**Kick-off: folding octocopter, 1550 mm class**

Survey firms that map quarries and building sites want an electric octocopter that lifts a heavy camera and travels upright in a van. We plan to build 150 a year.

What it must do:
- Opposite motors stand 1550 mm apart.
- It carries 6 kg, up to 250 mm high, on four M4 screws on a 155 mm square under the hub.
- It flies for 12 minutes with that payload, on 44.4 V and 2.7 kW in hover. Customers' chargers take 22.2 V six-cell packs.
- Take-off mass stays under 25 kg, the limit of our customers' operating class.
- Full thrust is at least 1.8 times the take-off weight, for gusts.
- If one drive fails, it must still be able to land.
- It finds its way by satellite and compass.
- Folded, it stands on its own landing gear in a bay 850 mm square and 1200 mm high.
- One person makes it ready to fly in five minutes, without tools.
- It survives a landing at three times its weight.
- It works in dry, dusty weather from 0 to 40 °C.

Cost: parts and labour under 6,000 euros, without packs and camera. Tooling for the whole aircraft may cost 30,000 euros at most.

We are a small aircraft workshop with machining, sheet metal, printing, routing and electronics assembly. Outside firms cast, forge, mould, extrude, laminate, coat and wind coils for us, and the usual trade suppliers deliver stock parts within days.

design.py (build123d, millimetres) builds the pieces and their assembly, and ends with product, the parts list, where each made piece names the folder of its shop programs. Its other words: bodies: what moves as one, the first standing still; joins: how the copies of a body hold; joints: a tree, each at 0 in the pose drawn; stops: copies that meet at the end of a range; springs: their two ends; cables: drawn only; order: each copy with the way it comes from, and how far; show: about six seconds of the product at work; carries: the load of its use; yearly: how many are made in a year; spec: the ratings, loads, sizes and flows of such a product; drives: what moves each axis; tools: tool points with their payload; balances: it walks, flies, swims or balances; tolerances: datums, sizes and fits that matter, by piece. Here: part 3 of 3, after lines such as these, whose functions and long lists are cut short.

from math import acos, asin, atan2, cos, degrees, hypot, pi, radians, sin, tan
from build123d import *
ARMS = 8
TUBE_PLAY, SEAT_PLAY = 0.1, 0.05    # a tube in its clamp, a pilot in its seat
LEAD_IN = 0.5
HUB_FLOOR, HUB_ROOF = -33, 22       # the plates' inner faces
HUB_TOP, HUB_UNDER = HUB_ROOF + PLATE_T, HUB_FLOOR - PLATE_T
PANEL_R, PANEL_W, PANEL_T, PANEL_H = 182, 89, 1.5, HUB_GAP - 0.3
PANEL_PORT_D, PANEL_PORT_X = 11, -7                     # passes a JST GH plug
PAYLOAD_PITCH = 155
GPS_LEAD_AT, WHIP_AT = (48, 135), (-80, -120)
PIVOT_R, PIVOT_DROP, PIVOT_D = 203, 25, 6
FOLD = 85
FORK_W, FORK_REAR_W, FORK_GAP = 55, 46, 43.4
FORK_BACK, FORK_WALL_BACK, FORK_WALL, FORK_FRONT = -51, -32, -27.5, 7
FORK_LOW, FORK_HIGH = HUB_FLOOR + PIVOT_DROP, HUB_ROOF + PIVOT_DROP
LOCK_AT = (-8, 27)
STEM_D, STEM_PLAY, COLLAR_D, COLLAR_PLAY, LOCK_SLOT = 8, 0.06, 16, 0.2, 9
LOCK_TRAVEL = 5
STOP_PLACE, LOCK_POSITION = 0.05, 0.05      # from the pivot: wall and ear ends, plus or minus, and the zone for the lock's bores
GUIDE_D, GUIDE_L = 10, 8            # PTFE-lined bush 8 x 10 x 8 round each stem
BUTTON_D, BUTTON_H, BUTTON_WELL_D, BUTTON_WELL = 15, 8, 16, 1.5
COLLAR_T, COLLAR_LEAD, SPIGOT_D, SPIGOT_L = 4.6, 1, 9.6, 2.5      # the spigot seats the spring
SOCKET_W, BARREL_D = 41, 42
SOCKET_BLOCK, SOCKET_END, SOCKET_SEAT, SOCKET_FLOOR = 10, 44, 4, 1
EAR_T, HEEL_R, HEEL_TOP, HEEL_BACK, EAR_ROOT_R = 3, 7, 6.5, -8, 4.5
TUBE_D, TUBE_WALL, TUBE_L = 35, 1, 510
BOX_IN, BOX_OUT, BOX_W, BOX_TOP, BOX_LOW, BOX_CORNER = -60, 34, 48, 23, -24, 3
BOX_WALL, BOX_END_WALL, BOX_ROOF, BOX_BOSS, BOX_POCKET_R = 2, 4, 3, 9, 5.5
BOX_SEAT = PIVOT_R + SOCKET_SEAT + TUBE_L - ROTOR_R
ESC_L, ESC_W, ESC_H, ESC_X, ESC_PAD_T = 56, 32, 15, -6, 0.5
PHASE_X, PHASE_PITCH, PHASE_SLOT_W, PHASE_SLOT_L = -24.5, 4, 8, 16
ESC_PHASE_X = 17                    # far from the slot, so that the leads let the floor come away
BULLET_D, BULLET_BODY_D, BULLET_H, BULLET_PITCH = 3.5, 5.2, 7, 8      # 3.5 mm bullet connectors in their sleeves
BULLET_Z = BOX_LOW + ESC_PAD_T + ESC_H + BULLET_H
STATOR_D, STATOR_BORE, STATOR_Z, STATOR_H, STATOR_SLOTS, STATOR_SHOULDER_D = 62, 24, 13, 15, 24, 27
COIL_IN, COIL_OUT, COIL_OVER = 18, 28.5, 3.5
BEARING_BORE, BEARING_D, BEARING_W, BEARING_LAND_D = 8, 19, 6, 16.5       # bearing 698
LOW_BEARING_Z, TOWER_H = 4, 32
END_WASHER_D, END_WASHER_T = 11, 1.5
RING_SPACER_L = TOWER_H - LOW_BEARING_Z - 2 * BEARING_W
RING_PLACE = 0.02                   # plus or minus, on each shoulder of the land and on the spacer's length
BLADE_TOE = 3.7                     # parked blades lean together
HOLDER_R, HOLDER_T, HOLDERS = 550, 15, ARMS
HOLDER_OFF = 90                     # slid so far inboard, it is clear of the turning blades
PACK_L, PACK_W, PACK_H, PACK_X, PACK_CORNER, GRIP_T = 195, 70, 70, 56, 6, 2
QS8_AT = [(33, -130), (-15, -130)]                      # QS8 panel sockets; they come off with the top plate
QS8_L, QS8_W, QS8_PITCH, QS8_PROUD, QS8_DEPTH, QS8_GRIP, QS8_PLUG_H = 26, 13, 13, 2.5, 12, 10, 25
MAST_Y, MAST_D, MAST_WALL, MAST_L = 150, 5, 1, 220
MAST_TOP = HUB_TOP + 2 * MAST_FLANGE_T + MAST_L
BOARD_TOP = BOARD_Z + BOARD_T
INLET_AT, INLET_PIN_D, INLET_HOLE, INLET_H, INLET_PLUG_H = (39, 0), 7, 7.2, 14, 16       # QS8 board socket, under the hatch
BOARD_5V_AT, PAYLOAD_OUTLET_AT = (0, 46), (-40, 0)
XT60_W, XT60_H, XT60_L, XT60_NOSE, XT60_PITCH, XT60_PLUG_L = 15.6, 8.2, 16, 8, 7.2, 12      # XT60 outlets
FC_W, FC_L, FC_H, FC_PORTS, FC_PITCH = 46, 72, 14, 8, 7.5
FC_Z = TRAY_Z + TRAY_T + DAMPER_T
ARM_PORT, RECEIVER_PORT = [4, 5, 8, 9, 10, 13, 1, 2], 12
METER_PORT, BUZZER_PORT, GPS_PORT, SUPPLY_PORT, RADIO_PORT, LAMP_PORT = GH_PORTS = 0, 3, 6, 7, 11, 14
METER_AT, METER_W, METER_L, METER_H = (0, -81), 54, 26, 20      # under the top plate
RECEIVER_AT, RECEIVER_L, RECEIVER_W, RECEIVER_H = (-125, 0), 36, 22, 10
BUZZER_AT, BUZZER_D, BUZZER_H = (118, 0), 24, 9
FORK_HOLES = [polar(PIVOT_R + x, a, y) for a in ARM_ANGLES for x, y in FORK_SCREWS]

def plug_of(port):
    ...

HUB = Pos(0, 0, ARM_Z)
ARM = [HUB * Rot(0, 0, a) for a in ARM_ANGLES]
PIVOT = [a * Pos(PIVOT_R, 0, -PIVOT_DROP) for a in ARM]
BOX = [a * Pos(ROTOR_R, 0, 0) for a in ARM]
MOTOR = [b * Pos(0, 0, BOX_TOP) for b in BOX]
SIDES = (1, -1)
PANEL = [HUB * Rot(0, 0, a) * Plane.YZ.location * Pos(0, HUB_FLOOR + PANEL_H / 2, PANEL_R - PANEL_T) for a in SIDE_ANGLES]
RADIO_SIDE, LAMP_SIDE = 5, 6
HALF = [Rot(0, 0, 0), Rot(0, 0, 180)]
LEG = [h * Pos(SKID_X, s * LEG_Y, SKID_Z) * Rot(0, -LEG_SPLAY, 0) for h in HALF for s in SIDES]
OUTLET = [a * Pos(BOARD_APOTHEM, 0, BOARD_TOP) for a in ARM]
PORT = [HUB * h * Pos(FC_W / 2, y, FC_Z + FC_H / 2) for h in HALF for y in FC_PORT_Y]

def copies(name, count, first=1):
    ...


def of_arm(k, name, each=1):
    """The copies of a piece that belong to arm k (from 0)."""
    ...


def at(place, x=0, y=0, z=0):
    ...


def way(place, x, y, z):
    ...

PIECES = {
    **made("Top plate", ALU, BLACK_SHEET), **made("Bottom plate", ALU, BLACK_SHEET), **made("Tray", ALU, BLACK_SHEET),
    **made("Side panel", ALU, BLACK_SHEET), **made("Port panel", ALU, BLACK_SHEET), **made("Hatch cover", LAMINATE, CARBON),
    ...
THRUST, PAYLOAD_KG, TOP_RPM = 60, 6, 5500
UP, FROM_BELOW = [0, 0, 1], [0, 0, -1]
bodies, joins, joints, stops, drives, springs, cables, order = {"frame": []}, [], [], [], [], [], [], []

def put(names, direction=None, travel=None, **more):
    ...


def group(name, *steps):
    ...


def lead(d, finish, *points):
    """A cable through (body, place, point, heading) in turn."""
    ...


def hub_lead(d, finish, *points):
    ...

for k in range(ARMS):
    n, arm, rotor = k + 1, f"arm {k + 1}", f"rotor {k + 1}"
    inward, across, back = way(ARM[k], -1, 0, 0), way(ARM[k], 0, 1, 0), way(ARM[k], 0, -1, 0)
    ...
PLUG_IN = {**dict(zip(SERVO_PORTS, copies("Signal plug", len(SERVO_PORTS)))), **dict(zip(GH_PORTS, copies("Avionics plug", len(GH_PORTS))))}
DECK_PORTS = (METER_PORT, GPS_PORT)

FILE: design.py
joins += [*[[f"Leg-{n}", f"Leg socket-{n}", "clamp"] for n in range(1, 5)],
          *[[f"Leg-{n}", f"Tee-{n + step}", how] for n in range(1, 5) for step, how in ((0, "glue"), (4, "clamp"))],
          *[[f"Skid-{(n + 1) // 2}", f"Tee-{n}", "clamp"] for n in range(1, 5)],
          *[[f"Side brace-{(n + 1) // 2}", f"Tee-{n + 4}", "glue"] for n in range(1, 5)],
          *[[tube_name, f"Tee-{n + 8}", how] for n in (1, 2) for tube_name, how in ((f"Side brace-{n}", "clamp"), ("Cross brace-1", "glue"))],
          *[[f"Skid sleeve-{n}", f"Skid-{(n + 1) // 2}", "press"] for n in range(1, 5)],
          *[[grip, "Top plate-1", "glue"] for grip in copies("Grip pad", 4)],
          *[[nut, "Bottom plate-1", "press"] for nut in copies("Payload nut", 4)], *[[nut, "Top plate-1", "press"] for nut in copies("Hatch nut", 2)],
          *[[f"Strap-{n}", held, "tie"] for n in range(1, 5) for held in (f"Pack-{(n + 1) // 2}", "Top plate-1")],
          ["Yellow pack plug-1", "Pack socket-1", "press"], ["White pack plug-1", "Pack socket-2", "press"],
          ["Inlet socket-1", "Power board-1", "solder"], ["Inlet plug-1", "Inlet socket-1", "press"], ["Power module-1", "Top plate-1", "glue"],
          ["Mast rod-1", "Mast end-1", "glue"], ["Mast rod-1", "Mast end-2", "glue"],
          ["Telemetry radio-1", "Port panel-1", "glue"], ["Status lamp-1", "Port panel-2", "glue"],
          ["Damper-1", "Tray-1", "glue"], ["Flight controller-1", "Damper-1", "glue"],
          *[[unit, "Bottom plate-1", "glue"] for unit in ("Receiver-1", "Buzzer-1")],
          *[[plug, "Flight controller-1", "press"] for plug in PLUG_IN.values()]]

for h in (0, 1):
    pair = (2 * h + 1, 2 * h + 2)
    ends, up_leg, outward = [way(HALF[h], 0, s, 0) for s in SIDES], way(LEG[2 * h], 0, 0, 1), way(LEG[2 * h], 1, 0, 0)
    down_leg = [-v for v in up_leg]
    order.append(group(
        f"gear side {h + 1}", put(f"Side brace-{h + 1}"), put(f"Tee-{h + 9}", ends[0], 100),
        *[put(f"Tee-{n + 4}", end, 30) for n, end in zip(pair, ends)], put([f"Leg-{n}" for n in pair], down_leg, 320),
        put([f"Tee-{n}" for n in pair], down_leg, 30), put(f"Skid-{h + 1}", ends[0], 370),
        *[put(f"Skid sleeve-{n}", end, 140) for n, end in zip(pair, ends)], put([f"Leg socket-{n}" for n in pair], up_leg, 50),
        put([f"Leg pinch screw-{n}" for n in pair], ends[1], 20), put([f"Tee screw-{n + step}" for n in pair for step in (0, 4)], outward, 22),
        put(f"Tee screw-{h + 9}", UP, 22)))
order += [
    group("gear", put("@gear side 1"), put("Cross brace-1", [-1, 0, 0], 30), put("@gear side 2", [-1, 0, 0], 30)),
    group("board", put("Power board-1"), put([*copies("Arm outlet", ARMS), "Inlet socket-1"], UP, 5)),
    group("mast", put("Mast rod-1"), put("Mast end-2", UP, 15), put("GPS puck-1", UP, 5), put(copies("Puck screw", 2), FROM_BELOW, 10)),
    # The deck is finished on the bench, open from both sides: straps, mast, and the whole main harness from the sockets to the inlet plug.
    group("deck", put("Top plate-1"), put(copies("Hatch nut", 2), FROM_BELOW, 5), put(copies("Grip pad", 4), UP, 5),
          put(copies("Pack socket", 2), FROM_BELOW, 15), put(copies("Socket screw", 4), UP, 10), put("Power module-1", FROM_BELOW, 5),
          put("Mast end-1", UP, 5), put(copies("Mast screw", 2), UP, 14), put(copies("Mast nut", 2), FROM_BELOW, 10),
          put("@mast", UP, 20), put("Grommet-3", UP, 8), put(copies("Strap", 4), in_place="threaded")),
    group("belly", put("Bottom plate-1"), put(copies("Payload nut", 4), UP, 5), put(copies("Grommet", 2), UP, 8)),
    put("@gear"), put("@belly", UP, 10), put(copies("Leg screw", 16), UP, 12),
    put(copies("Board spacer", 4), UP, 5), put("@board", UP, 10), put(copies("Tray post", 4), UP, 5), put(copies("Board screw", 4), FROM_BELOW, 22),
    put(["Receiver-1", "Buzzer-1"], UP, 5), put("Tray-1", UP, 5), put(copies("Tray screw", 4), UP, 10),
    put("Damper-1", UP, 5), put("Flight controller-1", UP, 5)]
for k in range(ARMS):
    order += [put(f"@arm {k + 1}", UP, 60), put(of_arm(k, "Bottom screw", 4), FROM_BELOW, 12), put(f"Arm plug-{k + 1}", way(ARM[k], 1, 0, 0), 10)]
order += [
    put(copies("Standoff", ARMS), UP, 5), put(copies("Bottom screw", ARMS, len(FORK_HOLES) + 1), FROM_BELOW, 12),
    put(copies("Side panel", 6) + copies("Port panel", 2), UP, 62),
    put("Telemetry radio-1", way(PANEL[RADIO_SIDE], 0, 0, 1), 5), put("Status lamp-1", way(PANEL[LAMP_SIDE], 0, 0, 1), 5),
    *[put(plug, way(PORT[k], 1, 0, 0), 8) for k, plug in PLUG_IN.items() if k not in DECK_PORTS],
    put("@deck", UP, 25), put(copies("Top screw", len(FORK_HOLES) + ARMS), UP, 80),
    # The deck's three plugs go in through the hatch.
    put("Inlet plug-1", UP, 50), *[put(PLUG_IN[k], path=[[6, 0, 0], [0, 0, 25]]) for k in DECK_PORTS],
    put("Hatch cover-1", UP, 80), put(copies("Hatch screw", 2), UP, 10), put(copies("Pack", 2), [0, 1, 0], 200),
    # The motors are first run bare; the propellers go on while the packs are unplugged.
    *[put(f"@propeller {k + 1}", UP, 10) for k in range(ARMS)], put(copies("Prop screw", 2 * ARMS), UP, 32),
    *[put(f"Blade holder-{k + 1}", path=[[HOLDER_OFF * v for v in way(ARM[k], -1, 0, 0)], [0, 0, 40]]) for k in range(HOLDERS)],
    put(["Yellow pack plug-1", "White pack plug-1"], UP, 14)]

# Electrics
#   44.4 V: two 6S packs in series (400 A), 60 A in hover, 210 A at full thrust, never over 250 A. Pack leads (8 AWG) -> anti-spark plugs,
#           which are the isolator -> panel sockets and their link -> power module (volts, amps) -> keyed inlet of the power board
#           -> a 40 A fuse and an XT60 outlet for each arm, so that a short costs one rotor; 10 A fuse and XT30 outlet for the payload.
#           Nothing common to all arms can trip: the flight controller lands on low voltage, and the packs are charged off the aircraft.
#   Each rotor: outlet -> two 14 AWG leads through fork, socket and tube -> 60 A speed controller -> three phase leads -> stator.
#           At 150 rpm/V, 1.6 N m takes 26 A and 5,500 rpm takes 41 V; each controller is limited to that speed and to 30 A.
#           Its signal lead comes from the flight controller; a controller stops when the signal is lost. No brakes, no encoders.
#   5 V, 1.3 A of 3, twice over: the regulators in the power module and on the power board feed the flight controller's two inputs, and
#           either carries it alone. It feeds GNSS puck (serial, I2C), telemetry radio (serial), lamp and buzzer by six-way latching plugs,
#           and the receiver by a servo plug. There is no stop button: the radio's motor stop and the failsafe cut the drives.
#   A lead of several cores is drawn as one; the braided sleeves at the folds and the 5 V lead's plug on the board are left off
MAIN_WIRE, ARM_WIRE, PHASE_WIRE, SIGNAL_WIRE, GPS_WIRE = 6.2, 3.5, 3, 2, 3.5
RED_WIRE, BLACK_WIRE, GREY_WIRE = "#d8301e rubber", "black rubber", "grey rubber"
X, Y, Z, MINUS_X, MINUS_Y, MINUS_Z = (1, 0, 0), (0, 1, 0), (0, 0, 1), (-1, 0, 0), (0, -1, 0), (0, 0, -1)
WAY_Z, LOOP_R = -11, 124            # the leads pass under the lock spring; a loop before it gives slack for the fold


def from_port(k):
    *_, length, depth = plug_of(k)
    return "frame", PORT[k], (length - depth, 0, 0), X


def down_the_arm(k, y):
    arm = f"arm {k + 1}"
    return [("frame", PIVOT[k], (FORK_BACK + 10, y, PIVOT_DROP + WAY_Z), X), ("frame", PIVOT[k], (FORK_WALL, y, PIVOT_DROP + WAY_Z), X),
            (arm, PIVOT[k], (SOCKET_BLOCK + 4, y, PIVOT_DROP - 8), X), (arm, BOX[k], (BOX_SEAT, y, -8), X),
            (arm, BOX[k], (ESC_X - ESC_L / 2, y, BOX_LOW + 11), X)]


for k in range(ARMS):
    for s, colour in zip(SIDES, (RED_WIRE, BLACK_WIRE)):
        y = s * XT60_PITCH / 2
        lead(ARM_WIRE, colour, ("frame", OUTLET[k], (XT60_PLUG_L, y, XT60_H / 2), X), ("frame", ARM[k], (LOOP_R, y, 10), X), *down_the_arm(k, y))
    lead(SIGNAL_WIRE, GREY_WIRE, from_port(ARM_PORT[k]), ("frame", ARM[k], (LOOP_R - 28, 0, 13), X), ("frame", ARM[k], (LOOP_R + 10, 0, -26), X), *down_the_arm(k, 0))
    for s in (-1, 0, 1):
        y = s * PHASE_PITCH
        lead(PHASE_WIRE, BLACK_WIRE, (f"arm {k + 1}", BOX[k], (ESC_PHASE_X, s * BULLET_PITCH, BULLET_Z + BULLET_H), Z),
             (f"arm {k + 1}", BOX[k], (ESC_PHASE_X - 11, 1.5 * y, 15), MINUS_X), (f"arm {k + 1}", BOX[k], (PHASE_X + 11, y, 9), MINUS_X),
             (f"arm {k + 1}", BOX[k], (PHASE_X, y, BOX_TOP - BOX_ROOF), Z),
             (f"arm {k + 1}", MOTOR[k], (PHASE_X, y, STATOR_Z - COIL_OVER), Z))

PLUG_TOP, SOCKET_LOW, PIN = HUB_TOP + QS8_PROUD + QS8_PLUG_H, HUB_TOP - QS8_DEPTH, QS8_PITCH / 2
(RIGHT_X, PLUG_Y), (LEFT_X, _), PACK_FRONT = *QS8_AT, -PACK_L / 2
hub_lead(MAIN_WIRE, RED_WIRE, ((PACK_X + 26, PACK_FRONT, 48), MINUS_Y), ((66, -122, 60), (-0.7, -0.1, 0.7)), ((46, -124, 100), (-0.8, -0.1, 0.6)),
         ((22, -127, 88), (0, 0, -1)), ((RIGHT_X + PIN, PLUG_Y, PLUG_TOP), MINUS_Z))
hub_lead(MAIN_WIRE, BLACK_WIRE, ((PACK_X - 22, PACK_FRONT, 78), MINUS_Y), ((RIGHT_X - PIN, PLUG_Y, PLUG_TOP), MINUS_Z))
hub_lead(MAIN_WIRE, RED_WIRE, ((-PACK_X - 24, PACK_FRONT, 52), MINUS_Y), ((-50, -128, 80), X), ((LEFT_X + PIN, PLUG_Y, PLUG_TOP), MINUS_Z))
hub_lead(MAIN_WIRE, BLACK_WIRE, ((-PACK_X + 22, PACK_FRONT, 76), MINUS_Y), ((LEFT_X - PIN, PLUG_Y, PLUG_TOP), MINUS_Z))
hub_lead(MAIN_WIRE, RED_WIRE, ((RIGHT_X - PIN, PLUG_Y, SOCKET_LOW), MINUS_Z), (((RIGHT_X + LEFT_X) / 2, PLUG_Y, -5), MINUS_X), ((LEFT_X + PIN, PLUG_Y, SOCKET_LOW), Z))
METER_LOW, INLET_Z = HUB_ROOF - METER_H, BOARD_TOP + INLET_H + INLET_PLUG_H / 2
for s, colour, x in zip(SIDES, (RED_WIRE, BLACK_WIRE), (RIGHT_X + PIN, LEFT_X - PIN)):
    stud = (s * 12, METER_AT[1])
    hub_lead(MAIN_WIRE, colour, ((x, PLUG_Y, SOCKET_LOW), MINUS_Z), (((x + stud[0]) / 2, (PLUG_Y + stud[1]) / 2, -19), (stud[0] - x, stud[1] - PLUG_Y, 0)),
             ((*stud, METER_LOW), Z))
    hub_lead(MAIN_WIRE, colour, ((METER_AT[0] + METER_W / 2, METER_AT[1] + s * 4, METER_LOW + 4), X), ((78 - s * 5, -36, INLET_Z), Y),
             ((INLET_AT[0] + QS8_W / 2, -s * PIN, INLET_Z), MINUS_X))       # the loop lets the plug lift out

FC_PORT_Z = FC_Z + FC_H / 2
lead(SIGNAL_WIRE, RED_WIRE, from_port(SUPPLY_PORT), ("frame", HUB, (50, 46, FC_PORT_Z), Y), ("frame", HUB, (24, 62, 4), (-1, 0, -0.3)),
     ("frame", HUB, (*BOARD_5V_AT, BOARD_TOP), MINUS_Z))
lead(SIGNAL_WIRE, GREY_WIRE, from_port(METER_PORT), ("frame", HUB, (38, -42, FC_PORT_Z + 2), MINUS_Y),
     ("frame", HUB, (METER_AT[0] + 18, METER_AT[1] + METER_L / 2, FC_PORT_Z + 3), MINUS_Y))
lead(SIGNAL_WIRE, GREY_WIRE, from_port(BUZZER_PORT), ("frame", HUB, (BUZZER_AT[0] - BUZZER_D / 2, BUZZER_AT[1], HUB_FLOOR + 4), X))
lead(SIGNAL_WIRE, GREY_WIRE, from_port(RECEIVER_PORT), ("frame", HUB, (-90, 8, -8), (-1, 0, -0.8)),
     ("frame", HUB, (RECEIVER_AT[0] + RECEIVER_W / 2, RECEIVER_AT[1] + 12, HUB_FLOOR + 6), MINUS_X))
for port, side, *bends in ((RADIO_PORT, RADIO_SIDE), (LAMP_PORT, LAMP_SIDE, ("frame", HUB, (-48, -60, FC_PORT_Z), MINUS_Y))):
    lead(SIGNAL_WIRE, GREY_WIRE, from_port(port), *bends, ("frame", PANEL[side], (PANEL_PORT_X, 0, -20), Z), ("frame", PANEL[side], (PANEL_PORT_X, 0, PANEL_T), Z))
hub_lead(SIGNAL_WIRE, GREY_WIRE, ((RECEIVER_AT[0], RECEIVER_AT[1] - RECEIVER_L / 2, HUB_FLOOR + 3), MINUS_Y), ((-102, -72, HUB_FLOOR + 3), (0.4, -1, 0)),
         ((WHIP_AT[0] - 4, WHIP_AT[1] + 11, HUB_FLOOR + 12), (0.4, -1, 0)),
         ((*WHIP_AT, HUB_FLOOR + 3), MINUS_Z), ((*WHIP_AT, HUB_UNDER - 5), MINUS_Z), ((*WHIP_AT, HUB_UNDER - 85), MINUS_Z))     # the receiver's whip
lead(GPS_WIRE, BLACK_WIRE, from_port(GPS_PORT), ("frame", HUB, (60, 60, 8), Y), ("frame", HUB, (GPS_LEAD_AT[0], GPS_LEAD_AT[1] - 20, 0), Y),
     ("frame", HUB, (*GPS_LEAD_AT, HUB_ROOF - 3), Z), ("frame", HUB, (*GPS_LEAD_AT, HUB_TOP + 25), Z), ("frame", HUB, (34, 138, 135), (-0.4, 0, 1)),
     ("frame", HUB, (0, 141, 168), (-0.8, 0, 1)), ("frame", HUB, (-22, 146, 218), Z), ("frame", HUB, (-19, MAST_Y, MAST_TOP), Z))

PIVOT_SKIN, EAR_MID = PIVOT_D / 2, (SOCKET_W - EAR_T) / 2
CHEEK_MID, LAND_R, NECK_R = (FORK_GAP / 2 + FORK_W / 2 - BUTTON_WELL) / 2, (BEARING_LAND_D + BEARING_D) / 4, (END_WASHER_D - LEAD_IN) / 2
tolerances = {
    # With the ears on the wall, each collar finds its seat
    "Fork": {"datums": [[FORK_WALL_BACK, 0, FORK_LOW], [PIVOT_SKIN, CHEEK_MID, 0], [0, FORK_GAP / 2, (PIVOT_SKIN + HEEL_R) / 2]],
             "features": [{"at": [FORK_WALL, EAR_MID, PIVOT_DROP], "place": STOP_PLACE},
                          *[{"at": [LOCK_AT[0] + GUIDE_D / 2, s * CHEEK_MID, LOCK_AT[1]], "size": "H7", "position": LOCK_POSITION} for s in SIDES]]},
    "Arm socket": {"datums": [[0, SOCKET_W / 2, HEEL_R], [PIVOT_SKIN, 0, 0], [SOCKET_BLOCK, 0, PIVOT_DROP + (TUBE_D + TUBE_PLAY) / 2]],
                   "features": [*[{"at": [FORK_WALL, s * EAR_MID, PIVOT_DROP], "place": STOP_PLACE} for s in SIDES],
                                *[{"at": [LOCK_AT[0], s * EAR_MID, LOCK_AT[1] + COLLAR_D / 2], "size": "H8", "position": LOCK_POSITION} for s in SIDES]]},
    "Lock bolt": {"features": [{"at": [(COLLAR_D - COLLAR_PLAY) / 2, 0, -COLLAR_T / 2], "size": "h9"}]},
    # Land and spacer match about as closely as the bearings' end play, so the end screw's clamp stays off the balls
    "Motor base": {"features": [{"at": [LAND_R, 0, z], "place": RING_PLACE} for z in (LOW_BEARING_Z + BEARING_W, TOWER_H - BEARING_W)]},
    "Bearing spacer": {"datums": [[NECK_R, 0, 0]], "features": [{"at": [NECK_R, 0, RING_SPACER_L], "place": RING_PLACE}]},
}

ALL = range(1, ARMS + 1)
FLYING = 90 + BLADE_TOE
product = {
    "name": "Folding octocopter, 1550 mm",
    "yearly": 150,
    "pieces": PIECES, "bodies": bodies, "joins": joins, "joints": joints, "stops": stops, "springs": springs, "drives": drives,
    "cables": cables, "order": order, "tolerances": tolerances, "balances": True,
    "tools": [{"on": "Bottom plate-1", "at": at(HUB, 0, 0, HUB_UNDER), "payload_kg": PAYLOAD_KG}],
    "carries": [{"on": ["Bottom plate-1"], "newtons": 10 * PAYLOAD_KG}],
    "spec": {"grams": 14700,
             "volts": 44.4, "watts": 2700, "run_hours": 0.2, "mates": [["Bottom plate-1", f"holes {PAYLOAD_PITCH}"]],
             "loads": [{"on": "Motor box-1", "newtons": THRUST, "way": UP, "at": at(MOTOR[0])}]},
    "show": [
        {"move": {f"button {n}{side}": LOCK_TRAVEL for n in ALL for side in "ab"}, "seconds": 0.3},
        {"move": {f"fold {n}": FOLD for n in ALL}, "seconds": 1},
        {"move": {f"button {n}{side}": 0 for n in ALL for side in "ab"}, "seconds": 0.2},
        {"move": {f"button {n}{side}": LOCK_TRAVEL for n in ALL for side in "ab"}, "seconds": 0.2},
        {"move": {f"fold {n}": 0 for n in ALL}, "seconds": 1},
        {"move": {f"button {n}{side}": 0 for n in ALL for side in "ab"}, "seconds": 0.2},
        {"move": {f"holder {n}": HOLDER_OFF for n in ALL[:HOLDERS]}, "seconds": 0.4},
        {"move": {f"blade {n}{side}": FLYING for n in ALL for side in "ab"}, "seconds": 0.9},
        {"move": {f"rotor {n}": 1440 for n in ALL}, "seconds": 2.5, "steady": True}],
}
